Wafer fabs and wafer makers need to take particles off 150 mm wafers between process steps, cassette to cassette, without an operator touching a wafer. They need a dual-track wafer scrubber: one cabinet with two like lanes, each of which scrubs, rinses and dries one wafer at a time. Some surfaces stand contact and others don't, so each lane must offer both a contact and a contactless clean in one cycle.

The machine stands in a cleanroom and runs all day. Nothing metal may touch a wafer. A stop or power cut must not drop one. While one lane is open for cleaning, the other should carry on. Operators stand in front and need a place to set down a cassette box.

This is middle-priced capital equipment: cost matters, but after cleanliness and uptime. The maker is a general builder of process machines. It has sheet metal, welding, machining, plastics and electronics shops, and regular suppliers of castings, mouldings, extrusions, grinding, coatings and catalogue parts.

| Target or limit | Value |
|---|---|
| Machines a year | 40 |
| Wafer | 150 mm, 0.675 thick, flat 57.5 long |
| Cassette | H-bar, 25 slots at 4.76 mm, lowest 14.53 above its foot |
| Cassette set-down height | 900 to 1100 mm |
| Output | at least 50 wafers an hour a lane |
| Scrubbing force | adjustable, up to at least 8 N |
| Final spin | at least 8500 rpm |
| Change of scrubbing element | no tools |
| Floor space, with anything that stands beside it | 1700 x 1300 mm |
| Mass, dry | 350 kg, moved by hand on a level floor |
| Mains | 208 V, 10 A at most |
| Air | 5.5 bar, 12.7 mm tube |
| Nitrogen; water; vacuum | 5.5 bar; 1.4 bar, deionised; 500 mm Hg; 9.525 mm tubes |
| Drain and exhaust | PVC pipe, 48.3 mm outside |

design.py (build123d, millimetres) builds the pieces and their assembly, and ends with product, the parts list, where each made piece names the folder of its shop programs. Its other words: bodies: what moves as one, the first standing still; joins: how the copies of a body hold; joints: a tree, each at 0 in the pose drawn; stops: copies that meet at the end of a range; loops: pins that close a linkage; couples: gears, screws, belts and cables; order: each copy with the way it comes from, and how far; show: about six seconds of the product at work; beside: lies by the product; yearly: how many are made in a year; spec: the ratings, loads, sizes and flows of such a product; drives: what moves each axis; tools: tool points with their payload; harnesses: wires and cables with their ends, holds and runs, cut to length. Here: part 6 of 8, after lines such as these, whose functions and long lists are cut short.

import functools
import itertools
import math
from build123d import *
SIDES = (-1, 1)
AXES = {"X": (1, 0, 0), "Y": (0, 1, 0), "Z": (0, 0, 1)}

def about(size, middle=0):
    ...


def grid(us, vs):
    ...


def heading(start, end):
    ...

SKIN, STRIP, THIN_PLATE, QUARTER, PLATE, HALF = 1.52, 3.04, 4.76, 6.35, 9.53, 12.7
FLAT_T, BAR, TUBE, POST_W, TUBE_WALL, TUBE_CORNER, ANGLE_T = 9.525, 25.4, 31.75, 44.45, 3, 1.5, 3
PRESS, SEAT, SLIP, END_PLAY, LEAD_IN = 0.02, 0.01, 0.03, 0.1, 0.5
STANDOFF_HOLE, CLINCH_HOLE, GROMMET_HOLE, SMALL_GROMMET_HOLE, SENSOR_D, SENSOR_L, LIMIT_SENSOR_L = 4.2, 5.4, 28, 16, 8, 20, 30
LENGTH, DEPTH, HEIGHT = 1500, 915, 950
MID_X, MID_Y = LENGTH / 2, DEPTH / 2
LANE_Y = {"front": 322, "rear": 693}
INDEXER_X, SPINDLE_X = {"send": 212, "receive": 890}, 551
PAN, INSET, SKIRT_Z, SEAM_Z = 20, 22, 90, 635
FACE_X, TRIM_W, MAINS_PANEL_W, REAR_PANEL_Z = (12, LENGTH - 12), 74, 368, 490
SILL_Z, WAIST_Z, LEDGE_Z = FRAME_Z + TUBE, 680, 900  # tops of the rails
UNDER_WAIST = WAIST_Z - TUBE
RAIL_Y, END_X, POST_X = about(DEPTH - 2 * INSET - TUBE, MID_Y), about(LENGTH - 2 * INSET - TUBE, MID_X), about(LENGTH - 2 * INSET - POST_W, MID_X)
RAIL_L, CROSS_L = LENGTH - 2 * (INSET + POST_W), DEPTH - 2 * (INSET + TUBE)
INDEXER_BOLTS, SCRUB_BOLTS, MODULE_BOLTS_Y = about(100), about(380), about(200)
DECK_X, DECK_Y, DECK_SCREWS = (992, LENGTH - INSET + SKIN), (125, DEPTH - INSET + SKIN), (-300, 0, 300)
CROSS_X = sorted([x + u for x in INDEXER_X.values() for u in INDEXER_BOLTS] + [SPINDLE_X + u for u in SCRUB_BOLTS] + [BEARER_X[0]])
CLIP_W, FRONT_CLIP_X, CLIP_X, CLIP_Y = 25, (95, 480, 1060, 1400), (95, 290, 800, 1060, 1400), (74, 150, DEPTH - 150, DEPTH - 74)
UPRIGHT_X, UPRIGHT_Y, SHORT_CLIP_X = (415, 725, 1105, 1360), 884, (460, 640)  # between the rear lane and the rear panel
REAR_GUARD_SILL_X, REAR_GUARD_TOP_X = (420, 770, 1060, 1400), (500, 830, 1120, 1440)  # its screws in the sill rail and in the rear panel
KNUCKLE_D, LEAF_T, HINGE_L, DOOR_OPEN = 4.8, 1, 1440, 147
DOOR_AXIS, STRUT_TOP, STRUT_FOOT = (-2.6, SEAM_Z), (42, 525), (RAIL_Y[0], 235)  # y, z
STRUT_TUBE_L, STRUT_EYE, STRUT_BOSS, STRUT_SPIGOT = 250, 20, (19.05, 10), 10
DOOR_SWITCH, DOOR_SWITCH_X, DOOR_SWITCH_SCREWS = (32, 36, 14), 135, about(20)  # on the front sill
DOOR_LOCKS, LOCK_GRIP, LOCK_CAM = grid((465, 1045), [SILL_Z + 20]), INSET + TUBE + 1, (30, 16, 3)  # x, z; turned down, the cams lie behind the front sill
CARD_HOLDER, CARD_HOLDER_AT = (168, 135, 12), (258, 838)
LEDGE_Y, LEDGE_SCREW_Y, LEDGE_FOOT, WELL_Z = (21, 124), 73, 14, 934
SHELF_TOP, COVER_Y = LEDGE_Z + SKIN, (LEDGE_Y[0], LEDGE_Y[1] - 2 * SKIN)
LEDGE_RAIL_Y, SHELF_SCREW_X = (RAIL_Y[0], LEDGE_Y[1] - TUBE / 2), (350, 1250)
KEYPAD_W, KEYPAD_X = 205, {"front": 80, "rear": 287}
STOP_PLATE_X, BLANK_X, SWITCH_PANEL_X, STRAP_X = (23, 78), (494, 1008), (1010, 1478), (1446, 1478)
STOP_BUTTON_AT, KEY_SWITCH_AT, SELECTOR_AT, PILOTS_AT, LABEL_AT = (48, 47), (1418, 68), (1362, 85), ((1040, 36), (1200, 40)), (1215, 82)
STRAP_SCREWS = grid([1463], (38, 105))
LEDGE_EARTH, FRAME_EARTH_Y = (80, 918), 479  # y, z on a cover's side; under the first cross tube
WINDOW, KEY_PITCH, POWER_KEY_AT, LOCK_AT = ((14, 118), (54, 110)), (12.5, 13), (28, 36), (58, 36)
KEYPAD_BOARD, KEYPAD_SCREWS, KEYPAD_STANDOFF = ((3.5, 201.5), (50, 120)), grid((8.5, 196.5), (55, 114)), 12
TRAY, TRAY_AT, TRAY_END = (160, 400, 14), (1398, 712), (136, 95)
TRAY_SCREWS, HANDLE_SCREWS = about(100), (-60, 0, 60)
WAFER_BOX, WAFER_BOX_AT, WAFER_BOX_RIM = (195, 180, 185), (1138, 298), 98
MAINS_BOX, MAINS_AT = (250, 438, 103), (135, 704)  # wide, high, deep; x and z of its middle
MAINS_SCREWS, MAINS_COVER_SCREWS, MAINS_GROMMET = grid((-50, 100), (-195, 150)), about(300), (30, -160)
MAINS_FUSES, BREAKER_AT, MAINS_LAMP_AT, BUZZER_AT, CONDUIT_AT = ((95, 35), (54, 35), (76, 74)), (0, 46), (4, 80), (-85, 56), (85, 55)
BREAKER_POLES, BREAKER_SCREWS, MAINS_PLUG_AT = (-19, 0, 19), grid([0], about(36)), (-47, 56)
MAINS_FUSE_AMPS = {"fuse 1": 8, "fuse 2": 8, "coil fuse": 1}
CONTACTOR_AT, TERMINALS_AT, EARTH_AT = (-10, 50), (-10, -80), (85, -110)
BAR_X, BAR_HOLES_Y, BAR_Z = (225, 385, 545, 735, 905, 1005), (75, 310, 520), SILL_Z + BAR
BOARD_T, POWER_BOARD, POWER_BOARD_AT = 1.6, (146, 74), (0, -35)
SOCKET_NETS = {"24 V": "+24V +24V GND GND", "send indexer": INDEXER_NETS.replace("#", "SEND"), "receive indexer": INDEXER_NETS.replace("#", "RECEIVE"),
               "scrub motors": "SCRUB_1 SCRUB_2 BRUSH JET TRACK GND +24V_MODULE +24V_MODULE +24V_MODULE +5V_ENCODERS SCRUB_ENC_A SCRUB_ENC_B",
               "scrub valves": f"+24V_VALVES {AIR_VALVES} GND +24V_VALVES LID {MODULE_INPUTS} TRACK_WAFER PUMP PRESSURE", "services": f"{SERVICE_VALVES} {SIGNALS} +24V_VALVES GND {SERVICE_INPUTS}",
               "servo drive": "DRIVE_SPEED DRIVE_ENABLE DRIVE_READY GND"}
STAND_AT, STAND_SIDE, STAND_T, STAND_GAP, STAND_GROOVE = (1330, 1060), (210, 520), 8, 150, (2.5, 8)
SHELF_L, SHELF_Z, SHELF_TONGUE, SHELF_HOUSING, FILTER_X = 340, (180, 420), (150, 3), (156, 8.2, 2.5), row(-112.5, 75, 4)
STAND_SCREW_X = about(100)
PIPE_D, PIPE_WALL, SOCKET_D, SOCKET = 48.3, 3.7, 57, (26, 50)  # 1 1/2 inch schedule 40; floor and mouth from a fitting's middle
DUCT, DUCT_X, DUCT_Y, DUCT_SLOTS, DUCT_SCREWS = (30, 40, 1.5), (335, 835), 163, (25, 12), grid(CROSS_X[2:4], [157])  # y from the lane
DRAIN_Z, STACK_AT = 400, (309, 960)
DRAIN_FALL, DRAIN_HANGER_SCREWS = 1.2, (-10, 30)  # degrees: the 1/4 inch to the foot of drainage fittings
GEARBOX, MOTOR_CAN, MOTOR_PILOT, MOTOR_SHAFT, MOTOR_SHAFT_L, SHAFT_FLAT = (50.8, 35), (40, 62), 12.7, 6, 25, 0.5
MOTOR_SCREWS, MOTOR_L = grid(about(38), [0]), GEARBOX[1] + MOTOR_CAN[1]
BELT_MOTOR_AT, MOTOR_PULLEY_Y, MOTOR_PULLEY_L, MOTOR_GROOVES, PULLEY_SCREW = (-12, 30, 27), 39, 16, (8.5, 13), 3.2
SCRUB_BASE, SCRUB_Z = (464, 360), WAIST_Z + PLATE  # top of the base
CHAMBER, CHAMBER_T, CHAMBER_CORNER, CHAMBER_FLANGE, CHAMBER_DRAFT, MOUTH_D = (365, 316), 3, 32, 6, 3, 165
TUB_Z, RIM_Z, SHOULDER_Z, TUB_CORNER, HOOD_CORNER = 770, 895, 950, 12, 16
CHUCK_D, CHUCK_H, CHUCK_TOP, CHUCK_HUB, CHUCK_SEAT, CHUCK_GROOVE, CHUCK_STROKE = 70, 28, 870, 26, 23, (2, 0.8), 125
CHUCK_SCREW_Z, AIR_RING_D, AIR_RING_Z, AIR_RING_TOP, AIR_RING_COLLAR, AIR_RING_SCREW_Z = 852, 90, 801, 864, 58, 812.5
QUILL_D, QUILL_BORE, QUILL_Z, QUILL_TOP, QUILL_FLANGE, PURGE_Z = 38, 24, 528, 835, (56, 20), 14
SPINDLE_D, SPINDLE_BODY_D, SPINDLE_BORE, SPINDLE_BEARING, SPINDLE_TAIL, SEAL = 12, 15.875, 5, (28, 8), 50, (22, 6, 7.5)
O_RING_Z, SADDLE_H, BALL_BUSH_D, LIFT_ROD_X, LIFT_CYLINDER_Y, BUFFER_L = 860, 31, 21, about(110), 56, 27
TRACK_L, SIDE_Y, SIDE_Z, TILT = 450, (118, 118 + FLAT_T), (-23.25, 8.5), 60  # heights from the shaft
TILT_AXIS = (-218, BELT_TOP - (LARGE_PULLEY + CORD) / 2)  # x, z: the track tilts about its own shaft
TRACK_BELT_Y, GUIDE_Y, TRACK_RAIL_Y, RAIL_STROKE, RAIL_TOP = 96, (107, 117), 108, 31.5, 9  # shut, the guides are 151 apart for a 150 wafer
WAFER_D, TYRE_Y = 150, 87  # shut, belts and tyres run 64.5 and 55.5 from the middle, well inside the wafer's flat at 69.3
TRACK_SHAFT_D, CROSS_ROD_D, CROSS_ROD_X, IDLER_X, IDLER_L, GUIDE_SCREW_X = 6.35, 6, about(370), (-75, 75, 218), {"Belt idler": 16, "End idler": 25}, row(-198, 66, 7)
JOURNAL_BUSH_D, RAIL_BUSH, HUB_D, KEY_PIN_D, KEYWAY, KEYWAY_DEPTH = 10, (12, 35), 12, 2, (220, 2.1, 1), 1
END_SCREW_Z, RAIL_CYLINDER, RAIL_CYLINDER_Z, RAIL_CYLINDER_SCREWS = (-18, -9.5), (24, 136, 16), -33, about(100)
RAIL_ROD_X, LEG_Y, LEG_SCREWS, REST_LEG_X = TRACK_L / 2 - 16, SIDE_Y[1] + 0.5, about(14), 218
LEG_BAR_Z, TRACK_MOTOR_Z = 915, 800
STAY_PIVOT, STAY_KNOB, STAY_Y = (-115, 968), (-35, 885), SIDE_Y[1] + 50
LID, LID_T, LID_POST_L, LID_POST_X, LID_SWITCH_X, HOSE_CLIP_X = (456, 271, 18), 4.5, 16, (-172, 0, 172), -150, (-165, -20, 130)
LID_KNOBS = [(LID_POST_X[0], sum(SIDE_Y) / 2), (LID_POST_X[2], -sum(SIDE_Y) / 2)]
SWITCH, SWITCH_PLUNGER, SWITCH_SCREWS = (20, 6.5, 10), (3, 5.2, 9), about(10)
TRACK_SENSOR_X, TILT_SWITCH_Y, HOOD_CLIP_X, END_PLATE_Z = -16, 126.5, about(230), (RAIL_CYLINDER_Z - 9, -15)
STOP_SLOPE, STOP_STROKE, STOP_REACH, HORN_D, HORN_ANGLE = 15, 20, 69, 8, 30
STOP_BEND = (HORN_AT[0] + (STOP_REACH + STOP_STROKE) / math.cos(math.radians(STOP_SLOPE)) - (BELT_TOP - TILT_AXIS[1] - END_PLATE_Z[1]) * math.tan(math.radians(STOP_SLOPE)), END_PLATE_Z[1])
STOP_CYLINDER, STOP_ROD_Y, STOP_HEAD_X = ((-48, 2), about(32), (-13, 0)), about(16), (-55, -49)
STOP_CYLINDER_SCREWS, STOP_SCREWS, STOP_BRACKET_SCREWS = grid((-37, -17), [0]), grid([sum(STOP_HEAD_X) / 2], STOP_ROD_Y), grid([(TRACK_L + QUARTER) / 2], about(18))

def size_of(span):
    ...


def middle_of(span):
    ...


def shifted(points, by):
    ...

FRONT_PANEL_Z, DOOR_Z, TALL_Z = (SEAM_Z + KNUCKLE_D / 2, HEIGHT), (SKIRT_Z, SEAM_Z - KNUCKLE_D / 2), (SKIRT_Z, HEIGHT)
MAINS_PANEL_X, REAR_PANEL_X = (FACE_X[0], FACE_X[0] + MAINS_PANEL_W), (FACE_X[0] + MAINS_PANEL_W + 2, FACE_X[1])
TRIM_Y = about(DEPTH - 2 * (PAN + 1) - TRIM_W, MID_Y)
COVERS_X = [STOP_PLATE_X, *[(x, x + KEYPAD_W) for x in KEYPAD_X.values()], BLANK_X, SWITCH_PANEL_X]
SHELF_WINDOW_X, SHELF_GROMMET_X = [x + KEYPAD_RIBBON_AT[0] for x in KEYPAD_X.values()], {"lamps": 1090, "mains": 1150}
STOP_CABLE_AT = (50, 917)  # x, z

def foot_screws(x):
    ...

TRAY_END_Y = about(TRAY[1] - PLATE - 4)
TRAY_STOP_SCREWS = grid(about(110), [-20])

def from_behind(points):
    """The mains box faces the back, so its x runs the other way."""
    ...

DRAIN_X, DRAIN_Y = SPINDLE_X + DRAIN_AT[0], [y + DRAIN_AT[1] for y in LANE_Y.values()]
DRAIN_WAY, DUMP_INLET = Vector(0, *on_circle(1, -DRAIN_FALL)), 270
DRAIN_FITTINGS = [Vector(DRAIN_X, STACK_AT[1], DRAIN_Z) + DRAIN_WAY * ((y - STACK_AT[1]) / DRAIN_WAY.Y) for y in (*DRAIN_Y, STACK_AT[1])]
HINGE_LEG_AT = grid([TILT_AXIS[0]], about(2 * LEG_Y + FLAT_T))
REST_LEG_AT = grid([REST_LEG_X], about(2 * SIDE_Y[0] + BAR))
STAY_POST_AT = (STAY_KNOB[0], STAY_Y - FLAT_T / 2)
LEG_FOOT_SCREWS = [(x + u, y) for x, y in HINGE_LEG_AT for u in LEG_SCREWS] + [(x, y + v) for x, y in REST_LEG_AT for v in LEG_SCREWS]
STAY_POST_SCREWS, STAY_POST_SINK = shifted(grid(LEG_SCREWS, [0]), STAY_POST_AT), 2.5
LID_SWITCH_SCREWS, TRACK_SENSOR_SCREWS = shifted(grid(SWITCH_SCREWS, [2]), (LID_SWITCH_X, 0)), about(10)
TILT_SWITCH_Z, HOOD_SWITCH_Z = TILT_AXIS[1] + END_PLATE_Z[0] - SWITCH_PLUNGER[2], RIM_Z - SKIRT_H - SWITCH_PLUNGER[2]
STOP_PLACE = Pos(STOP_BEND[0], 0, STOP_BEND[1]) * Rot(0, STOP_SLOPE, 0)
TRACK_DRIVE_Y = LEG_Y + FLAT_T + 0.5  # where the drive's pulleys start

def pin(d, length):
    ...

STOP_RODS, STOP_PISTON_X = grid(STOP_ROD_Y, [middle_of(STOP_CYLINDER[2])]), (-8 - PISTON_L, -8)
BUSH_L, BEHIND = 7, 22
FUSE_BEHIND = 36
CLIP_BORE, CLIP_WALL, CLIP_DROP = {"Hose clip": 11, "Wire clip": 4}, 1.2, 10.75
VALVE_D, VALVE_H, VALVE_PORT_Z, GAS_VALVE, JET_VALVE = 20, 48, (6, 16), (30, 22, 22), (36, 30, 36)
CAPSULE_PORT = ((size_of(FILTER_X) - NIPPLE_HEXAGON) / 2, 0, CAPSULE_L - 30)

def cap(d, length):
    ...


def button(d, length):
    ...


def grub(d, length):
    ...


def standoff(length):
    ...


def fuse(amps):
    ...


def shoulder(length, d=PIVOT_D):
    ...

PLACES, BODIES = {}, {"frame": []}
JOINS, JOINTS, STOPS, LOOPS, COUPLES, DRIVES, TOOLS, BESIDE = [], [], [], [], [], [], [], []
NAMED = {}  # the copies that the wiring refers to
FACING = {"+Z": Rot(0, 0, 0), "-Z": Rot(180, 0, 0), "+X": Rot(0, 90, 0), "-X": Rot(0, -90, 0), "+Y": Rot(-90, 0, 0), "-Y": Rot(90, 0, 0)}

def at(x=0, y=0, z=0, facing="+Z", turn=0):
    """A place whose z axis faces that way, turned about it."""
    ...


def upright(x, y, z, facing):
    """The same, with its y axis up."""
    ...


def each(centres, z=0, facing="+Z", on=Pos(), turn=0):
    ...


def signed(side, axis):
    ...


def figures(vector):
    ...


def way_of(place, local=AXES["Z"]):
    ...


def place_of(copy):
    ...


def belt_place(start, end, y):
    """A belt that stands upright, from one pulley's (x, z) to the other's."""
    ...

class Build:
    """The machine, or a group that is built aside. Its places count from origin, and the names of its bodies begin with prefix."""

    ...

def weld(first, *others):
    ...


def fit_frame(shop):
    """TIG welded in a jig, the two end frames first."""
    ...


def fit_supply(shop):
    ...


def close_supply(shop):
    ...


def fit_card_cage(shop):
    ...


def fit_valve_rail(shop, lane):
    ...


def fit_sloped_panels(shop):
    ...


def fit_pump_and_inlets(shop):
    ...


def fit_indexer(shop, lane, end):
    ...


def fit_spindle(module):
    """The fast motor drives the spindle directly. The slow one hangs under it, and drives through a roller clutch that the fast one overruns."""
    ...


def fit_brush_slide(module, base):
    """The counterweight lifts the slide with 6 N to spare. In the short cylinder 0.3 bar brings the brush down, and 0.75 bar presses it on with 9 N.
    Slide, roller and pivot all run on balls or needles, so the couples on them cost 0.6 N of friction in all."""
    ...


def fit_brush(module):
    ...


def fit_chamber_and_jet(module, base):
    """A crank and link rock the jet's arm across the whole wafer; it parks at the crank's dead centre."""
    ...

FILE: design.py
def fit_rail(track, side, name):
    """A rail with its guide, belt and pulleys. Gives the rail and its driving pulley."""
    rail, (shaft_x, z) = track.aside(name, name), TILT_AXIS
    y, inward, outward = side * (TRACK_RAIL_Y + QUARTER / 2), signed(-side, "Y"), signed(side, "Y")
    bar = rail.put("Track rail", at(0, y, z))
    rail.put("Rail ball bush", *[at(x, side * (SIDE_Y[0] - 1), z, inward) for x in CROSS_ROD_X], press=bar)  # on balls, a rail that is pushed at one end can't lock
    if side > 0:
        track.keep(track_sensor=rail.put("Track sensor", seat := upright(TRACK_SENSOR_X, TRACK_RAIL_Y, z, inward)))
        rail.put(button(3, 12), *each(grid(TRACK_SENSOR_SCREWS, [0]), -QUARTER, "-Z", seat))
    driver = rail.put("Track pulley", at(shaft_x, side * TRACK_BELT_Y, z, outward), way=inward, body=f"{name} pulley")
    rail.put("Retaining ring", at(shaft_x, y + side * (QUARTER / 2 + END_PLAY), z, outward), body=f"{name} pulley", press=driver)
    track.joint("hinge", f"{name} pulley", name, (shaft_x, y, z), "+Y")
    idlers = []
    for n, (x, piece) in enumerate(zip(IDLER_X, ("Belt idler", "Belt idler", "End idler")), 1):
        idlers.append(rail.put(piece, at(x, side * (TRACK_RAIL_Y - END_PLAY), z, inward), body=f"{name} idler {n}"))
        rail.put(shoulder(IDLER_L[piece]), at(x, side * (TRACK_RAIL_Y - IDLER_L[piece]), z, inward))
    for x, wheel, body in ((shaft_x, driver, "pulley"), (IDLER_X[-1], idlers[-1], f"idler {len(idlers)}")):
        rail.put("Pulley tyre", at(x, side * TYRE_Y, z, inward), body=f"{name} {body}", snap=wheel)
    belt = rail.put("Track belt", belt_place(TILT_AXIS, (IDLER_X[-1], z), side * TRACK_BELT_Y), way=None)
    for n, (x, idler) in enumerate(zip(IDLER_X, idlers), 1):
        track.joint("hinge", f"{name} idler {n}", name, (x, side * TRACK_BELT_Y, z), "+Y")
        track.couple(f"{name} idler {n}", f"{name} pulley", (idler, driver), belt=belt)
    rail.put("Wafer guide", at(0, y, z + RAIL_TOP, turn=90 - 90 * side))
    rail.put(button(3, 16), *each(grid(GUIDE_SCREW_X, [y]), z + RAIL_TOP + PLATE))
    track.mount(rail, outward)
    track.put(button(3, 12), at(RAIL_ROD_X, y + side * QUARTER / 2, z + RAIL_CYLINDER_Z, outward), body=name)
    return bar, driver


def fit_wafer_stop(track):
    stop, level = track.aside("wafer stop", "track tilt"), at(z=TILT_AXIS[1])
    place = level * STOP_PLACE
    stop.put("Stop bracket", level)
    cylinder = stop.unit(("Stop cylinder", place, None), ("Stop cylinder rod", place, "wafer stop"), way=place * FACING["-Z"])
    stop.put(button(3, 8), *each(STOP_CYLINDER_SCREWS, STRIP, on=place))
    stop.put("Wafer stop", place, body="wafer stop")
    stop.put(button(3, 12), *each(STOP_SCREWS, QUARTER, on=place), body="wafer stop")
    track.mount(stop, [[-60, 0, 0], [0, 0, 80]])
    track.put(button(3, 8), *each(STOP_BRACKET_SCREWS, STOP_BEND[1] + STRIP, on=level))
    track.joint("slide", "wafer stop", "track tilt", (place * Pos(STOP_CYLINDER[0][0] + 6, *STOP_RODS[0])).position, way_of(place, (-1, 0, 0)), range=[0, STOP_STROKE])
    track.stops("wafer stop", (0, *cylinder[::-1]), (STOP_STROKE, *cylinder[::-1]))
    track.drive("wafer stop", cylinder, 17, 31, 60)
    track.keep(stop_cylinder=cylinder[0])


def fit_guard_switches(module):
    """Both stand on the base, in series with the lid's. The track's end plate presses one, and the hood's skirt the other."""
    x = REST_LEG_X + FLAT_T / 2
    tilt = module.put("Tilt switch", at(x, TILT_SWITCH_Y, TILT_SWITCH_Z, turn=-90), way="+X")
    module.put(button(3, 12), *[at(x + SWITCH[1], TILT_SWITCH_Y + y, TILT_SWITCH_Z, "+X") for y in SWITCH_SCREWS])
    post, y = module.aside("stay post"), STAY_Y - FLAT_T - SWITCH[1]
    upright_bar = post.put("Stay post", at(*STAY_POST_AT, SCRUB_Z))
    hood = post.put("Hood switch", at(STAY_POST_AT[0], y, HOOD_SWITCH_Z), way="-Y")
    post.put(button(3, 12), *[at(STAY_POST_AT[0] + u, y, HOOD_SWITCH_Z, "-Y") for u in SWITCH_SCREWS])
    module.mount(post, "+Y")
    module.keep(tilt_switch=tilt, hood_switch=hood, stay_post=upright_bar)


def fit_track(module):
    track, (shaft_x, z), rails = module.aside("track", "track tilt"), TILT_AXIS, ("near rail", "far rail")
    middle = Pos(RAIL_ROD_X, 0, z + RAIL_CYLINDER_Z)
    cylinder, *rods = track.unit(("Rail cylinder", middle, None), *[("Rail cylinder rod", middle * FACING[signed(side, "Y")], name) for side, name in zip(SIDES, rails)])
    drivers = [fit_rail(track, side, name)[1] for side, name in zip(SIDES, rails)]
    track.put("Cross rod", *[at(x, 0, z, "+Y") for x in CROSS_ROD_X], travel=250)
    keyed = track.put("Track shaft", at(shaft_x, 0, z, "+Y"), body="track", travel=260)
    for side, name, driver, rod in zip(SIDES, rails, drivers, rods):
        key = track.put("Key pin", at(shaft_x + TRACK_SHAFT_D / 2 - KEYWAY_DEPTH + END_PLAY, side * (TRACK_BELT_Y + 4.5), z, "+X"), body=f"{name} pulley", travel=12, press=driver)
        track.couple(f"{name} pulley", "track", (key, keyed), ratio=1)
        track.joint("slide", name, "track tilt", (CROSS_ROD_X[1], side * TRACK_RAIL_Y, z), signed(-side, "Y"), range=[0, RAIL_STROKE])
        track.stops(name, (0, rod, cylinder), (RAIL_STROKE, rod, cylinder))
        track.drive(name, (cylinder, rod), 27, 43, 60)
    bars, legs = [], []
    for side in SIDES:
        outward = signed(side, "Y")
        bars.append(track.put("Side bar", at(0, side * middle_of(SIDE_Y), z), way=outward))
        track.put(button(3, 16), *[at(x, side * SIDE_Y[1], z, outward) for x in CROSS_ROD_X])
        track.put("Journal bush", at(shaft_x, side * SIDE_Y[0], z, outward), press=bars[-1])
    for side in SIDES:
        track.put("End plate", at(side * (TRACK_L + QUARTER) / 2, 0, z), way=signed(side, "X"))
        ends = grid(about(sum(SIDE_Y)), END_SCREW_Z)
        track.put(button(4, 16), *[at(side * (TRACK_L / 2 + QUARTER), y, z + height, signed(side, "X")) for y, height in ends])
    track.put(button(4, 12), *[at(TRACK_L / 2 + QUARTER, y, z + RAIL_CYLINDER_Z, "+X") for y in RAIL_CYLINDER_SCREWS])
    fit_wafer_stop(track)
    clips = []
    for side, piece in zip(SIDES, CLIP_BORE):
        seats = [upright(x, side * SIDE_Y[1], STAY_PIVOT[1], signed(side, "Y")) for x in HOSE_CLIP_X]
        clips.append(track.put(piece, *seats))
        track.put(button(4, 10), *[seat * Pos(0, 0, 2) for seat in seats])
    track.put("Lid post", *each(grid(LID_POST_X, about(sum(SIDE_Y))), z + SIDE_Z[1]))
    switch = track.put("Lid switch", at(LID_SWITCH_X, SIDE_Y[1], z + 2), way="+Y")
    track.put(button(3, 12), *[at(x, SIDE_Y[1] + 6.5, z + height, "+Y") for x, height in LID_SWITCH_SCREWS])
    track.put("Stay standoff", at(STAY_PIVOT[0], SIDE_Y[1], STAY_PIVOT[1], "+Y"))
    for side, (x, y) in zip(SIDES, HINGE_LEG_AT):
        legs.append(track.put("Hinge leg", at(x, y, SCRUB_Z), way=signed(side, "Y"), body="frame"))
    track.put("Leg bar", at(shaft_x, 0, LEG_BAR_Z), way="-X", body="frame")
    for side in SIDES:
        track.put(cap(5, 20), at(shaft_x, side * (LEG_Y + FLAT_T), LEG_BAR_Z, signed(side, "Y")), body="frame")
    rests = module.put("Rest leg", *each(REST_LEG_AT, SCRUB_Z, turn=90), travel=280)
    fit_guard_switches(module)
    module.mount(track, "+Z", 280)
    module.put(button(4, 16), *each(LEG_FOOT_SCREWS, WAIST_Z, "-Z"), travel=20)
    module.put(button(4, 16), *each(STAY_POST_SCREWS, WAIST_Z + STAY_POST_SINK, "-Z"), travel=20)

    motor = module.gear_motor("Belt", at(shaft_x, LEG_Y, TRACK_MOTOR_Z, "+Y", 90), "track motor", FLAT_T, button(4, 16), flat=90)
    pulleys = []
    for height, body, tip in ((TRACK_MOTOR_Z, "track motor", MOTOR_SHAFT / 2 - SHAFT_FLAT), (z, "track", MOTOR_SHAFT / 2)):
        pulleys.append(module.put("Motor pulley", at(shaft_x, TRACK_DRIVE_Y, height, "+Y", 180), body=body))
        module.put(grub(3, 5), at(shaft_x - tip - 5, TRACK_DRIVE_Y + PULLEY_SCREW, height, "-X"), body=body)
    belt = module.put("Track drive belt", belt_place((shaft_x, TRACK_MOTOR_Z), TILT_AXIS, TRACK_DRIVE_Y + MOTOR_GROOVES[0]), way=None)
    module.joint("hinge", "track", "track tilt", (shaft_x, middle_of(SIDE_Y), z), "+Y")
    module.joint("hinge", "track motor", None, (shaft_x, LEG_Y, TRACK_MOTOR_Z), "+Y")
    module.couple("track motor", "track", pulleys, belt=belt)
    module.drive("track", motor, 0.8, 1.6, 420)

    stay_place = belt_place(STAY_PIVOT, STAY_KNOB, STAY_Y + THIN_PLATE)
    stay = module.put("Stay", stay_place, way="+Y", body="stay")
    module.put(shoulder(5), at(STAY_PIVOT[0], STAY_Y + 5, STAY_PIVOT[1], "+Y"), body="track tilt")
    knob = module.put("Clamp knob", at(STAY_KNOB[0], STAY_Y + THIN_PLATE, STAY_KNOB[1], "+Y"))
    module.joint("hinge", "track tilt", None, (shaft_x, LEG_Y + FLAT_T / 2, z), "-Y", range=[0, TILT], holds_by=[knob, stay])
    module.stops("track tilt", (0, bars[0], rests[0]), (TILT, stay, knob))
    module.joint("hinge", "stay", "track tilt", (STAY_PIVOT[0], STAY_Y + 2, STAY_PIVOT[1]), "+Y")
    module.loop("stay", "frame", (STAY_KNOB[0], STAY_Y + 2, STAY_KNOB[1]), "Y", type="slot", along=way_of(stay_place, AXES["X"]))
    module.keep(track_motor=motor[0], rail_cylinder=cylinder, lid_switch=switch, hose_clips=clips[0], wire_clips=clips[1], hinge_legs=legs, rest_legs=rests)


def fit_scrub_module(shop, lane):
    module = Build(lane, Pos(SPINDLE_X, LANE_Y[lane], 0), f"{lane} scrub module")
    base = module.put("Scrub base", at(z=WAIST_Z))
    fit_brush_slide(module, base)
    module.put("Quill bush", at(z=SCRUB_Z), press=base)
    spindle = fit_spindle(module)
    fit_chamber_and_jet(module, base)
    module.put("Air ring", at(z=AIR_RING_Z), body="chuck lift", travel=120)
    module.put(grub(4, 6), at(QUILL_D / 2 + 6, 0, AIR_RING_SCREW_Z, "+X"), body="chuck lift", travel=30)
    module.put("Chuck O-ring", at(z=O_RING_Z), body="spin", snap=spindle)
    chuck = module.put("Chuck", at(z=CHUCK_TOP), body="spin", travel=100)
    module.put(grub(4, 6), at(SPINDLE_D / 2 + 6, 0, CHUCK_SCREW_Z, "+X"), body="spin", travel=45)
    fit_brush(module)
    cover = module.aside("hood")
    hood = cover.put("Chamber hood", at(z=RIM_Z), rests=NAMED[f"{lane} tub"])
    cover.put("Drip lip", at(z=RIM_Z), way="-Z", weld=hood)  # hot gas
    module.mount(cover)
    for side in SIDES:
        module.put("Hood clip", *each(grid(HOOD_CLIP_X, [side * (CHAMBER[1] / 2 + CHAMBER_FLANGE)]), RIM_Z, turn=90 - 90 * side), way=signed(side, "Y"), travel=10, clamp=hood)
    fit_track(module)
    module.keep(base=base, group=module, chuck=chuck)
    TOOLS.append({"on": chuck, "at": module.point(0, 0, CHUCK_TOP), "payload_kg": 0.03})
    shop.mount(module, "+Z" if lane == "front" else [[0, 0, 150], [0, 3, 0], [0, 0, 610]], 760)
    shop.put(button(6, 16), *each(grid(SCRUB_BOLTS, MODULE_BOLTS_Y), SCRUB_Z, on=module.origin), travel=20)


def fit_ducts(shop):
    """The covers go on when the wiring is laid."""
    ways = [[[0, 0, -10], *out] for out in ([[-DUCT_X[1], 0, 0]], [[60, 0, 0], [0, 250, 0]])]  # the rear one passes beside the mains panel
    ducts = []
    for y, way in zip(LANE_Y.values(), ways):
        ducts.append(shop.put("Wiring duct", at(0, y + DUCT_Y, UNDER_WAIST), way=way))
        shop.put(button(5, 8), *each(shifted(DUCT_SCREWS, (0, y)), UNDER_WAIST - DUCT[2], "-Z"))
    for y, way, duct in zip(LANE_Y.values(), ways, ducts):
        shop.put("Duct cover", at(0, y + DUCT_Y, UNDER_WAIST - DUCT[1]), way=way, snap=duct)


def fit_lid(shop, lane):
    lid, z = Build(lane, Pos(SPINDLE_X, LANE_Y[lane], 0), f"{lane} lid", "lid"), TILT_AXIS[1] + SIDE_Z[1] + LID_POST_L
    lid.put("Lid knob", *each(LID_KNOBS, z), snap=lid.put("Lid", at(z=z)))
    lid.joint("slide", "lid", "track tilt", (*LID_KNOBS[0], z), "+Z", range=[0, 60], loose=True)
    shop.mount(lid)


def fit_drain(shop):
    """Solvent-cemented PVC, which falls all the way to the stack. Liquid leaves the stack downward, and the exhaust draws from its top."""
    def fitting(middle, onward, branch):
        return Plane(middle, onward, branch - onward * branch.dot(onward)).location

    def socket(middle, way):
        return Plane(middle + way * SOCKET[0], z_dir=way).location

    (front, rear, corner), up = DRAIN_FITTINGS, Vector(AXES["Z"])
    across = DRAIN_WAY.rotate(Axis.Z, 90 - DRAIN_FALL)
    foot = corner + across * (DRAIN_X - STACK_AT[0])
    drops = [shop.put(f"{lane.title()} drain drop", socket(middle, up), way="-Z", travel=90, press=NAMED[f"{lane} drain coupling"]) for lane, middle in zip(LANE_Y, DRAIN_FITTINGS)]
    run = shop.aside("drain")
    elbow = run.put("Drain elbow", fitting(front, DRAIN_WAY, up))
    last = run.put("Drain header", socket(front, DRAIN_WAY) * Rot(0, 0, -90), glue=elbow)
    NAMED["dump inlet"] = run.put("Push-in fitting", place_of(last) * at(0, PIPE_D / 2, DUMP_INLET, "+Y"), travel=12)
    tee = run.put("Drain tee", fitting(rear, DRAIN_WAY, up), way=place_of(last), glue=last)
    last = run.put("Drain tail", socket(rear, DRAIN_WAY), glue=tee)
    last = run.put("Drain elbow", fitting(corner, across, -DRAIN_WAY), way=place_of(last), glue=last)
    last = run.put("Drain nipple", socket(corner, across), glue=last)
    stack = run.put("Drain tee", fitting(foot, -up, -across), way=place_of(last), glue=last)
    run.put("Drain tail", socket(foot, -up), glue=stack)
    run.put("Drain nipple", socket(foot, up), glue=stack)
    shop.mount(run, [[0, 0, -40], [0, 600, 0]])
    JOINS.extend([drop, mouth, "glue"] for drop, mouth in zip(drops, (elbow, tee)))


def fit_drain_hanger(shop):
    shop.put("Drain hanger", place := at(DRAIN_X, DEPTH - INSET, WAIST_Z - TUBE / 2), way=[[50, 0, 0], [0, 0, 160], [0, 200, 0]])
    shop.put(button(5, 8), *[place * at(x, SKIN, 0, "+Y") for x in DRAIN_HANGER_SCREWS])


def fit_earth_stud(group, cover, x, inward):
    """Inside a ledge cover that carries switches on 208 V."""
    side = at(x, *LEDGE_EARTH, inward)
    way = [way_of(side, (0, 0, 20)), [0, 0, -60]]
    group.put("Clinch nut", side * Pos(0, 0, SKIN), way=way, press=cover)
    return group.earth_screw(4, 6, side * Pos(0, 0, SKIN + 2), way=way)

def fit_ledge(shop):
    shelf = shop.put("Ledge shelf", at(MID_X, 0, LEDGE_Z))
    shop.put("Small grommet", *each(grid(SHELF_GROMMET_X.values(), [LEDGE_SCREW_Y]), LEDGE_Z), snap=shelf)
    shop.put("Small grommet", at(STOP_CABLE_AT[0], LEDGE_Y[1] - SKIN, STOP_CABLE_AT[1], "+Y"), snap=shelf)
    shop.put(button(5, 8), *each(grid(SHELF_SCREW_X, LEDGE_RAIL_Y), SHELF_TOP))
    stop = shop.aside("stop station")
    plate = stop.put("Stop button plate", at(STOP_PLATE_X[0], 0, WELL_Z))
    shop.keep(stop_earth=fit_earth_stud(stop, plate, STOP_PLATE_X[0], "+X"))
    place = at(*STOP_BUTTON_AT, WELL_Z)
    parts = stop.unit(("Stop button body", place, None), ("Stop button", place, "stop button"))
    stop.put("Large panel nut", place * at(0, 0, -SKIN, "-Z", 30), way=[[0, 0, -BEHIND], [0, -60, 0]])
    shop.joint("slide", "stop button", None, (*STOP_BUTTON_AT, WELL_Z + 11), "-Z", range=[0, 5], holds_by=parts)
    shop.stops("stop button", (0, *parts[::-1]), (5, *parts[::-1]))
    shop.mount(stop)
    for lane, x in KEYPAD_X.items():
        keypad = Build(origin=Pos(x, 0, HEIGHT), name=f"{lane} keypad")
        case = keypad.put("Keypad case", at())
        keypad.put(standoff(KEYPAD_STANDOFF), *each(KEYPAD_SCREWS, 0, "-Z"), way="+Z", press=case)
        keypad.put("Display window", at(), glue=case)
        keypad.put("Key mat", at(), glue=case)
        keypad.panel_parts("Power key", [at(*POWER_KEY_AT)])
        keypad.panel_parts("Program lock", [at(*LOCK_AT)])
        keypad.put("Keypad board", at(z=-KEYPAD_STANDOFF - BOARD_T), way=[[0, 0, -12], [0, 90, 0]])
        keypad.put(button(3, 6), *each(KEYPAD_SCREWS, -KEYPAD_STANDOFF - BOARD_T, "-Z"), travel=10)
        shop.mount(keypad)
    shop.put("Ledge blank", at(BLANK_X[0], 0, HEIGHT))
    shop.put(button(3, 6), *each([screw for x in COVERS_X[:-1] for screw in foot_screws(x)], LEDGE_Z, "-Z"))


def fit_switch_panel(shop):
    """It goes on after the harnesses: its switches and lamps are wired while it is held over the shelf."""
    switches = shop.aside("switch panel")
    panel = switches.put("Switch panel", at(SWITCH_PANEL_X[0], 0, WELL_Z))
    shop.keep(switch_earth=fit_earth_stud(switches, panel, SWITCH_PANEL_X[1], "-X"))
    switches.put(standoff(HEIGHT - WELL_Z), *each(STRAP_SCREWS, WELL_Z - SKIN), way="back", travel=20, press=panel)
    switches.panel_parts("Key switch", [at(*KEY_SWITCH_AT, WELL_Z)], "Large")
    switches.panel_parts("Selector", [at(*SELECTOR_AT, WELL_Z)], "Large")
    switches.panel_parts("Pilot lamp", each(PILOTS_AT, WELL_Z))
    switches.put("Label holder", at(*LABEL_AT, WELL_Z), glue=panel)
    switches.put("Ledge end strap", at(STRAP_X[0], 0, HEIGHT))
    switches.put(button(3, 6), *each(STRAP_SCREWS, HEIGHT))
    shop.mount(switches)
    shop.put(button(3, 6), *each(foot_screws(SWITCH_PANEL_X), LEDGE_Z, "-Z"))


def clip_places(centres, z, facing):
    """Clips on the rails whose tops are at z, for a pan that opens toward facing."""
    return each(centres, z, turn={"+Y": 0, "-Y": 180, "+X": -90, "-X": 90}[facing])


def hang_panel(shop, group, panel, clips, facing, reach):
    """The clips are spot welded to the pan, and screwed to the frame. reach: the way from the screws out of the cabinet."""
    group.put("Panel clip", *clips, way=facing, weld=panel)
    shop.mount(group, FACING[facing] * FACING["-Z"], 120)
    for up in (1, -1):
        if screws := [clip * Pos(0, 0, SKIN) for clip in clips if way_of(clip)[2] == up]:
            shop.put(button(5, 8), *screws, way=[[0, 0, 12 * up], *reach])


def fit_door_switch(shop):
    shop.put("Door switch", seat := at(DOOR_SWITCH_X, RAIL_Y[0], SILL_Z))
    shop.put(cap(5, 20), *each(grid(DOOR_SWITCH_SCREWS, [0]), DOOR_SWITCH[2], on=seat))


def fit_front(shop):
    front, door = shop.aside("front"), shop.aside("door", "door")
    hinge = Pos(MID_X, *DOOR_AXIS)
    pan_copy = door.put("Door", upright(MID_X, 0, middle_of(DOOR_Z), "+Y"))
    locks = [at(x, 0, z, "-Y") for x, z in DOOR_LOCKS]
    cams = [lock * at(0, 0, -LOCK_GRIP, "-Z") for lock in locks]  # drawn unlocked, clear of the sill
    door.put("Door lock", *locks)
    door.put("Large panel nut", *[lock * at(0, 0, -SKIN, "-Z") for lock in locks])
    door.put("Lock cam", *cams)
    door.put(button(5, 8), *[cam * Pos(0, 0, LOCK_CAM[2]) for cam in cams])
    faces = [(side, MID_X + side * RAIL_L / 2) for side in SIDES]
    for side, x in faces:
        bracket = door.put("Strut bracket", ear := Pos(x - side * STRUT_BOSS[1], *STRUT_TOP) * Rot(0, 90 + 90 * side, 0), way="+Y", weld=pan_copy)
        door.put("Weld nut", ear * at(-STRIP, facing="-X"), weld=bracket)
    leaves = door.unit(("Hinge fixed leaf", hinge, "frame"), ("Hinge door leaf", hinge, None))
    panel = front.put("Front panel", upright(MID_X, 0, middle_of(FRONT_PANEL_Z), "+Y"))
    front.mount(door, "-Z")
    JOINS.extend([leaf, sheet, "weld"] for leaf, sheet in zip(leaves, (panel, pan_copy)))
    upper = [Pos(x, RAIL_Y[0], LEDGE_Z - TUBE) * Rot(0, 180, 0) for x in FRONT_CLIP_X[::3]]
    hang_panel(shop, front, panel, clip_places(grid(FRONT_CLIP_X, RAIL_Y[:1]), WAIST_Z, "+Y") + upper, "+Y", [[0, 90, 0], [0, 0, -LEDGE_Z]])
    shop.put("Card holder", at(CARD_HOLDER_AT[0], 0, CARD_HOLDER_AT[1]), way="-Y", glue=panel)
    lean = Rot(heading(STRUT_FOOT, STRUT_TOP) - 90, 0, 0)
    for (side, face), hand in zip(faces, ("left", "right")):
        x, inward, way = face - side * (STRUT_BOSS[1] + STRUT_EYE / 2), signed(-side, "X"), [[-45 * side, 0, 0], [0, 100, 0], [200 * side, 0, 0]]
        tube, rod = shop.unit(*[(piece, Pos(x, *eye) * lean * Rot(0, 0, 90 + 90 * side), f"{hand} spring {piece.split()[-1]}") for piece, eye in (("Gas spring tube", STRUT_TOP), ("Gas spring rod", STRUT_FOOT))], way=way)
        shop.put(shoulder(STRUT_EYE, 8), at(x - side * STRUT_EYE / 2, *STRUT_TOP, inward), body="door", way=way)
        shop.put(shoulder(STRUT_EYE, 8), at(x - side * STRUT_EYE / 2, *STRUT_FOOT, inward), way=way)
        shop.joint("hinge", f"{hand} spring tube", "door", (x, *STRUT_TOP), "+X")
        shop.joint("slide", f"{hand} spring rod", f"{hand} spring tube", (x, *STRUT_TOP), way_of(lean, (0, 0, -1)))
        shop.loop(f"{hand} spring rod", "frame", (x, *STRUT_FOOT), "X")
    shop.joint("hinge", "door", None, (MID_X, *DOOR_AXIS), "-X", range=[0, DOOR_OPEN], holds_by=[tube, rod])  # the springs pass their dead centre, and hold it shut too
    shop.stops("door", (DOOR_OPEN, rod, tube))


def fit_mains_box(shop):
    box = Build(origin=Pos(MAINS_AT[0], DEPTH, MAINS_AT[1]), name="mains box")
    back, top = upright(0, 0, 0, "+Y"), MAINS_BOX[1] / 2
    shell = box.put("Mains box", back)
    box.put("Clinch nut", *each(from_behind([*MAINS_SCREWS, EARTH_AT]), SKIN, on=back), travel=110, press=shell)
    box.put("Grommet", *each(from_behind([MAINS_GROMMET]), on=back), way="back", snap=shell)
    breaker = box.put("Breaker", at(*BREAKER_AT, top - SKIN), way=[[0, 0, -25], [0, 100, 0]])
    box.put(button(3, 6), *each(shifted(BREAKER_SCREWS, BREAKER_AT), top))
    box.put("Handle tie", at(*BREAKER_AT, top - SKIN + 20), press=breaker)
    for (name, amps), place in zip(MAINS_FUSE_AMPS.items(), each(MAINS_FUSES, top)):
        NAMED[name] = box.put(fuse(amps), place, snap=shell)
    box.panel_parts("Blanking plug", each([MAINS_PLUG_AT], top))
    box.panel_parts("Mains lamp", each([MAINS_LAMP_AT], top))
    box.panel_parts("Buzzer", each([BUZZER_AT], top), "Large")
    box.panel_parts("Cable gland", each([CONDUIT_AT], -top, "-Z"), "Large")
    shop.mount(box, "+Y")
    back = box.origin * back
    shop.put(button(4, 8), *each(from_behind(MAINS_SCREWS), -SKIN, "-Z", back), travel=15)
    shop.keep(earth=shop.earth_screw(4, 6, *each(from_behind([EARTH_AT]), SKIN + 2, on=back), travel=110))
    for piece, centre in (("Contactor", CONTACTOR_AT), ("Terminal block", TERMINALS_AT)):
        shop.from_behind(piece, each(from_behind([centre]), SKIN, on=back), 2 * SKIN)


def close_mains_box(shop):
    x, z = MAINS_AT
    shop.put("Mains box cover", upright(x, DEPTH + MAINS_BOX[2] + 2 * SKIN, z, "-Y"), way="+Y")
    for side in SIDES:
        shop.put(button(3, 6), *[at(x + side * (MAINS_BOX[0] / 2 + SKIN), DEPTH + MAINS_BOX[2] - 7, z + height, signed(side, "X")) for height in MAINS_COVER_SCREWS], travel=10)


def fit_panel(shop, piece, place, facing, centres, levels, *reach):
    group = shop.aside(f"{piece.lower()} {len(PLACES.get(piece, [])) + 1}")
    hang_panel(shop, group, group.put(piece, upright(*place, facing)), [clip for z in levels for clip in clip_places(centres, z, facing)], facing, reach)


def fit_rear_panel(shop):
    """It is held at two heights: along the waist rail, and on the uprights."""
    group = shop.aside("rear panel")
    panel = group.put("Rear panel", upright(middle_of(REAR_PANEL_X), DEPTH, (REAR_PANEL_Z + HEIGHT) / 2, "-Y"))
    clips = [clip for xs, z in ((SHORT_CLIP_X, WAIST_Z), (UPRIGHT_X, LEDGE_Z)) for clip in clip_places(grid(xs, [UPRIGHT_Y]), z, "-Y")]
    group.put("Short panel clip", *clips, way="-Y", weld=panel)
    hang_panel(shop, group, panel, clip_places(grid(CLIP_X[2:], RAIL_Y[1:]), WAIST_Z, "-Y"), "-Y", [[0, -60, 0], [0, 0, -250], [0, 150, 0]])
    screws = [clip * Pos(0, 0, SKIN) for clip in clips]
    shop.put(button(5, 8), *[screw for screw in screws if screw.position.X < DECK_X[0]], travel=280)
    shop.put(button(5, 8), *[screw for screw in screws if screw.position.X > DECK_X[0]], way=[[0, 0, 12], [0, -60, 0], [0, 0, -470], [0, 150, 0]])


def fit_skin(shop):
    fit_rear_panel(shop)
    for x, rail_x, facing in zip((0, LENGTH), END_X, ("+X", "-X")):
        for piece, y, clips in (("Corner trim", TRIM_Y[0], CLIP_Y[:1]), ("Corner trim", TRIM_Y[1], CLIP_Y[-1:]), ("End panel", MID_Y, CLIP_Y[1:-1])):
            fit_panel(shop, piece, (x, y, middle_of(TALL_Z)), facing, grid([rail_x], clips), (SILL_Z, WAIST_Z), [math.copysign(35, MID_X - x), (MID_Y - y) / 4, 0], [0, 0, -WAIST_Z])


def fit_rear_guard(shop):
    """It goes on after the rear panel, whose screws go in through its opening."""
    shop.put("Rear guard", back := Pos(0, DEPTH - INSET, 0), way="+Y", travel=100)
    shop.put(button(5, 8), *[back * at(x, SKIN, SILL_Z - TUBE / 2, "+Y") for x in REAR_GUARD_SILL_X], travel=20)
    shop.put(button(3, 6), *[back * at(x, 11, REAR_PANEL_Z - SKIN, "-Z") for x in REAR_GUARD_TOP_X], travel=20)


def fit_loose_things(shop):
    tray = Build(origin=Pos(*TRAY_AT, HEIGHT + 3), name="carrying tray")
    floor = tray.put("Tray floor", at())
    for end in (at(0, TRAY_END_Y[0], SKIN, turn=180), at(0, TRAY_END_Y[1], SKIN)):
        tray.put("Tray end", end)
        tray.put("Tray stop", end, travel=110)
        tray.put(button(4, 10), *each(grid(TRAY_SCREWS, [0]), -SKIN, "-Z", end))
        tray.put(button(4, 8), *each(TRAY_STOP_SCREWS, -SKIN, "-Z", end))
        tray.put("Tray handle", end * at(z=TRAY_END[1]))
        tray.put(button(4, 16), *each(grid(HANDLE_SCREWS, [0]), TRAY_END[1] + QUARTER, on=end))
    JOINS.extend([foot, "Deck-1", "rests"] for foot in tray.put("Tray foot", *each(grid(about(120), about(300))), way="-Z", glue=floor))
    shop.mount(tray)
    box = shop.put("Wafer box", at(*WAFER_BOX_AT, HEIGHT + WAFER_BOX_RIM, "-Z"), way="+Z", rests="Deck-1")
    shop.put("Wafer box lid", at(*WAFER_BOX_AT, HEIGHT + WAFER_BOX_RIM), rests=box)


def fit_filter_stand(shop):
    """The lower shelf is welded in. With its four screws out, the sides spring apart and the upper shelf lifts off the capsules."""
    stand, half = Build(origin=Pos(*STAND_AT, 0), name="filter stand"), (STAND_GAP + STAND_T) / 2
    shelves = [stand.put("Filter stand shelf", at(z=SHELF_Z[0]))]
    bank, foot = stand.aside("filter bank"), SHELF_Z[0] + STAND_T / 2
    for x in FILTER_X:
        bank.put("Filter capsule", at(x, 0, foot), way="+X")
        if x < FILTER_X[-1]:
            bank.put("Filter nipple", at(x + size_of(FILTER_X) / 2, 0, foot + CAPSULE_PORT[2], "+X"))
    for side in SIDES:
        bank.put("Filter union", at(side * (FILTER_X[-1] + CAPSULE_PORT[0]), 0, foot + CAPSULE_PORT[2], signed(side, "X")))
    stand.mount(bank)
    shelves.append(stand.put("Filter stand shelf", at(z=SHELF_Z[1]), travel=80))
    sides = [stand.put("Filter stand side", at(0, side * half, turn=90 + 90 * side), way=signed(side, "Y")) for side in SIDES]
    weld(shelves[0], *sides)  # hot gas
    for side in SIDES:
        stand.put(button(4, 20), *[at(x, side * (half + STAND_T / 2), SHELF_Z[1], signed(side, "Y")) for x in STAND_SCREW_X])
    shop.mount(stand, "+Y")
    BESIDE.extend(shelves)


def fit_machine():
    shop = Build()
    fit_frame(shop)
    shop.put("Deck", at(middle_of(DECK_X), middle_of(DECK_Y), HEIGHT, "-Z"), way="+Z")
    shop.put(button(5, 8), *[at(DECK_X[0], middle_of(DECK_Y) + y, HEIGHT - SKIN - TUBE / 2, "-X") for y in DECK_SCREWS])
    fit_supply(shop)
    fit_card_cage(shop)
    for lane in LANE_Y:
        fit_valve_rail(shop, lane)
    fit_pump_and_inlets(shop)
    fit_sloped_panels(shop)
    fit_door_switch(shop)
    fit_ledge(shop)
    for lane in LANE_Y:
        fit_scrub_module(shop, lane)
    fit_panel(shop, "Mains panel", (middle_of(MAINS_PANEL_X), DEPTH, middle_of(TALL_Z)), "-Y", grid(CLIP_X[:2], RAIL_Y[1:]), (SILL_Z, WAIST_Z), [0, -90, 0], [0, 0, -WAIST_Z])
    fit_mains_box(shop)
    fit_drain(shop)
    for lane, end in grid(LANE_Y, INDEXER_X):
        fit_indexer(shop, lane, end)
    fit_ducts(shop)
    fit_drain_hanger(shop)
    fit_switch_panel(shop)
    close_supply(shop)
    close_mains_box(shop)
    fit_front(shop)
    fit_skin(shop)
    fit_rear_guard(shop)
    for lane in LANE_Y:
        fit_lid(shop, lane)
    fit_loose_things(shop)
    fit_filter_stand(shop)
    return shop.steps


# ======================================================================================================================
# ======================================================================================================================
# The cut list: each harness's free lengths, in the order of its runs
CUT_LENGTHS = {
    "air inlet": [280], "rear air": [660], "front air": [1035], "pump air gauge": [145], "regulator air": [440, 190], "brush gauge": [155], "brush pressure": [420],
    "rear brush pressure": [540], "rear nitrogen": [490], "front nitrogen": [680], "vacuum inlet": [370], "front vacuum": [315], "rear vacuum": [500],
    "water inlet": [1095], "filtered water": [325], "pump water": [800], "pump gauge": [235], "water from the stand": [335], "pump supply": [585], "pump air": [395],
    "dump pilot": [685], "dump feed": [78], "dump water": [480, 600], "front lift air": [420], "front lower air": [370], "front swing air 1": [405],
    "front swing air 2": [460], "front press air": [930], "front chuck vacuum": [480], "front back nitrogen": [490], "front top nitrogen": [815],
    "front rinse valve": [85], "front rinse water": [690], "front brush valve": [95], "front brush flow": [345], "front brush water": [400, 640],
    "front jet pilot": [850], "front jet feed": [81], "front jet water": [1125], "front rail air": [475, 155, 280, 175, 285, 210, 270, 220, 275, 230],
    "front card ribbon": [19], "front keypad ribbon": [0], "front key tail": [24], "front keypad switches": [80, 95, 65], "front spin motor": [475],
    "front send wafer sensor": [60, 65], "front send limit sensors": [55, 105, 70, 35, 75], "front send cassette sensor": [265, 105], "front receive wafer sensor": [60,
    65], "front receive limit sensors": [55, 105, 70, 35, 75], "front receive cassette sensor": [265, 105], "rear lift air": [420], "rear lower air": [370],
    "rear swing air 1": [405], "rear swing air 2": [460], "rear press air": [930], "rear chuck vacuum": [480], "rear back nitrogen": [490], "rear top nitrogen": [815],
    "rear rinse valve": [85], "rear rinse water": [1160], "rear brush valve": [110], "rear brush flow": [360], "rear brush water": [430, 1030], "rear jet pilot": [695],
    "rear jet feed": [90], "rear jet water": [1150], "rear rail air": [480, 155, 280, 175, 265, 210, 270, 220, 275, 230], "rear card ribbon": [19],
    "rear keypad ribbon": [0], "rear key tail": [24], "rear keypad switches": [80, 95, 65], "rear spin motor": [475], "rear send wafer sensor": [60, 65],
    "rear send limit sensors": [55, 105, 70, 35, 75], "rear send cassette sensor": [265, 105], "rear receive wafer sensor": [60, 65], "rear receive limit sensors": [55,
    105, 70, 35, 75], "rear receive cassette sensor": [265, 105], "mains cord": [81, 175], "mains": [85, 90, 80, 85, 115, 80, 85, 145, 90, 95, 115, 375, 455, 105, 225,
    220, 230, 205, 290, 170, 115, 65, 42, 415, 90, 140, 230], "power": [100, 100, 80, 85, 85, 85, 105, 110, 105, 90, 75, 75, 70, 90, 90, 75, 170, 170, 370, 140, 335, 315,
    95, 125, 525, 140, 170, 505], "control": [395, 140, 135, 130, 135, 150, 130, 120, 120, 130, 28, 70, 55, 165, 150, 130, 145, 30, 135, 195, 60, 165, 55, 185, 265, 180,
    205, 95, 220, 31, 110, 90, 145, 100, 245, 145, 115, 90, 70, 70, 85, 95, 115, 155, 90, 120, 255, 460, 81, 85, 28, 70, 55, 165, 425, 240, 285, 175, 140, 170, 150, 105,
    115, 105, 100, 110, 125, 110, 130, 115, 135, 28, 70, 55, 165, 150, 130, 145, 30, 135, 195, 60, 165, 55, 185, 265, 180, 205, 95, 220, 31, 110, 90, 145, 100, 245, 145,
    115, 90, 70, 70, 85, 95, 115, 155, 90, 120, 255, 460, 81, 85, 28, 70, 55, 165, 150, 125, 210, 200, 110, 135, 295, 150, 185, 295, 150],
}

HARNESSES = []
SIGNAL_COLOURS = "blue violet yellow white orange grey brown green".split()
BESIDE_TUBE, DUCT_Z = WAIST_Z - TUBE / 2, UNDER_WAIST - DUCT[1] / 2
CROSS_TUBES, BASE_BARS = [{x: f"{piece}-{n}" for n, x in enumerate(xs, 1)} for piece, xs in (("Cross tube", CROSS_X), ("Base bar", BAR_X))]


def port(copy, point, out, across=None):
    """A point of a copy and the way out of it, both given in the piece's own coordinates."""
    place = place_of(copy)
    words = {"on": copy, "at": figures((place * Pos(*point)).position), "out": way_of(place * FACING[out]) if isinstance(out, str) else way_of(place, out)}
    return words | ({"row": way_of(place, AXES[across])} if across else {})


def wire_colour(net, pin):
    return "red" if net[0] == "+" else "black" if net == "GND" else SIGNAL_COLOURS[pin % len(SIGNAL_COLOURS)]


class Loom:
    """A harness. Its points count from origin, and the names of its ends and holds begin with prefix."""

    def __init__(self, name, after="Wiring duct-2", origin=(0, 0, 0)):
        self.words = {"name": name, "after": after, "ends": {}, "holds": {}, "runs": [], "wires": [], "cables": []}
        self.lengths, self.prefix, self.origin, self.sources = iter(CUT_LENGTHS.get(name, ())), "", origin, {}
        HARNESSES.append(self.words)

    def named(self, name):
        return name if name in self.words["holds"] or name in self.words["ends"] else f"{self.prefix} {name}".strip()

    def point(self, local):
        return figures(a + b for a, b in zip(self.origin, local))

    def end(self, name, where, by="lead", **words):
        self.words["ends"][self.named(name)] = {**where, "by": by, **words}
        return self.named(name)

    def plug(self, name, board, number, **words):
        self.words["ends"][self.named(name)] = {"board": board, "ref": f"J{number}", **words}
        return self.named(name)

    def hold(self, name, point, along, **words):
        """Without words: a loose breakout."""
        self.words["holds"][self.named(name)] = {"at": self.point(point), "along": list(AXES[along]), **words}
        return self.named(name)

    def clips(self, copies):
        eye = (0, -CLIP_DROP, CLIP_BORE[copies[0].rpartition("-")[0]] / 2 + CLIP_WALL)
        return [self.hold(f"clip {n}", Vector(port(clip, eye, "+X")["at"]) - self.origin, "X", by=clip) for n, clip in enumerate(copies, 1)]

    def tube_tie(self, x, y, side=0, off=4):
        """A tie under the cross tube at x, or on one of its sides."""
        point = (x + side * (TUBE / 2 + off), y, BESIDE_TUBE if side else UNDER_WAIST - off)
        return self.hold(f"tie {len(self.words['holds']) + 1}", [a - b for a, b in zip(point, self.origin)], "Y", tie=CROSS_TUBES[x])

    def taut(self, *stations):
        """The length between two holds that stand in line."""
        first, second = [isinstance(station, str) and self.words["holds"].get(self.named(station)) for station in stations]
        if first and second and first["along"] == second["along"] and (Vector(*second["at"]) - Vector(*first["at"])).cross(Vector(*first["along"])).length < 3:
            return round(math.dist(first["at"], second["at"])) + 1

    def run(self, *stations, **words):
        via = [self.named(stations[0])]
        for before, station in itertools.pairwise(stations):
            if isinstance(before, str):
                via.append(self.taut(before, station) or next(self.lengths, 0))
            via.append(self.named(station) if isinstance(station, str) else self.point(station))
        self.words["runs"].append({"via": via, **words})

    def fan(self, start, *ends):
        for end in ends:
            self.run(start, end)

    def wire(self, net, size, amps, *pins):
        """One wire, or a daisy chain. Each pin is (end, number)."""
        self.words["wires"] += [[net, *[f"{self.named(end)}.{number}" for end, number in pair], size, amps] for pair in itertools.pairwise(pins)]

    def cable(self, kind, d, first, second, **words):
        self.words["cables"].append({"kind": kind, "d": d, "from": self.named(first), "to": self.named(second), **words})

    def pins(self, socket, net, start):
        return self.sources.setdefault((self.named(socket), net), [(start, n) for n, name in enumerate(SOCKET_NETS[socket].split(), 1) if name == net])

    def multicore(self, kind, d, socket, end, nets, amps=()):
        """A cable from a socket of the lane's boards. amps: those of its first cores."""
        sockets, cores = SOCKET_NETS[socket].split(), []
        for number, (net, current) in enumerate(itertools.zip_longest(nets.split(), amps, fillvalue=0.02), 1):
            pin = number if nets == SOCKET_NETS[socket] else sockets.index(net) + 1
            cores.append([net, str(pin), str(number), wire_colour(net, pin), current])
        self.cable(kind, d, socket, end, cores=cores)
        return end

    def load(self, end, socket, nets, amps=0.02, start=None, first=1):
        """Wires an end, from its pin first on, to a socket of the lane's boards, or to the end of its cable.
        When the pins of a net are taken, the net goes on from load to load."""
        for number, net in enumerate(nets.split(), first):
            own = net.partition(">")[0]
            pins = self.pins(socket, own, start or socket)
            colour, current = wire_colour(own, pins[0][1]), amps if number < 3 else 0.02
            self.wire(net, f"{'AWG24' if current > 0.5 else 'AWG26'} flex {colour}", current, pins.pop(0), (end, number))
            pins.append((end, number))
        return end


def motor_leads(copy):
    return port(copy, (0, 0, -MOTOR_L - 2), "-Z", "X")


def coil_leads(copy):
    return port(copy, (0, 0, VALVE_H), "+Z", "X")


def sensor_leads(copy):
    return port(copy, (0, 0, -LIMIT_SENSOR_L if copy.startswith("Limit") else -SENSOR_L), "-Z", "Y")


def side_leads(copy, bush, out):
    reach = (bush - 1.5) / 2
    return port(copy, [reach * a + b for a, b in zip(way_of(FACING[out]), (0, 0, 5 - BEHIND))], out, "X" if "Y" in out else "Y")


def fuse_leads(name):
    return port(NAMED[name], (0, 0, -FUSE_BEHIND), "-Z", "X")
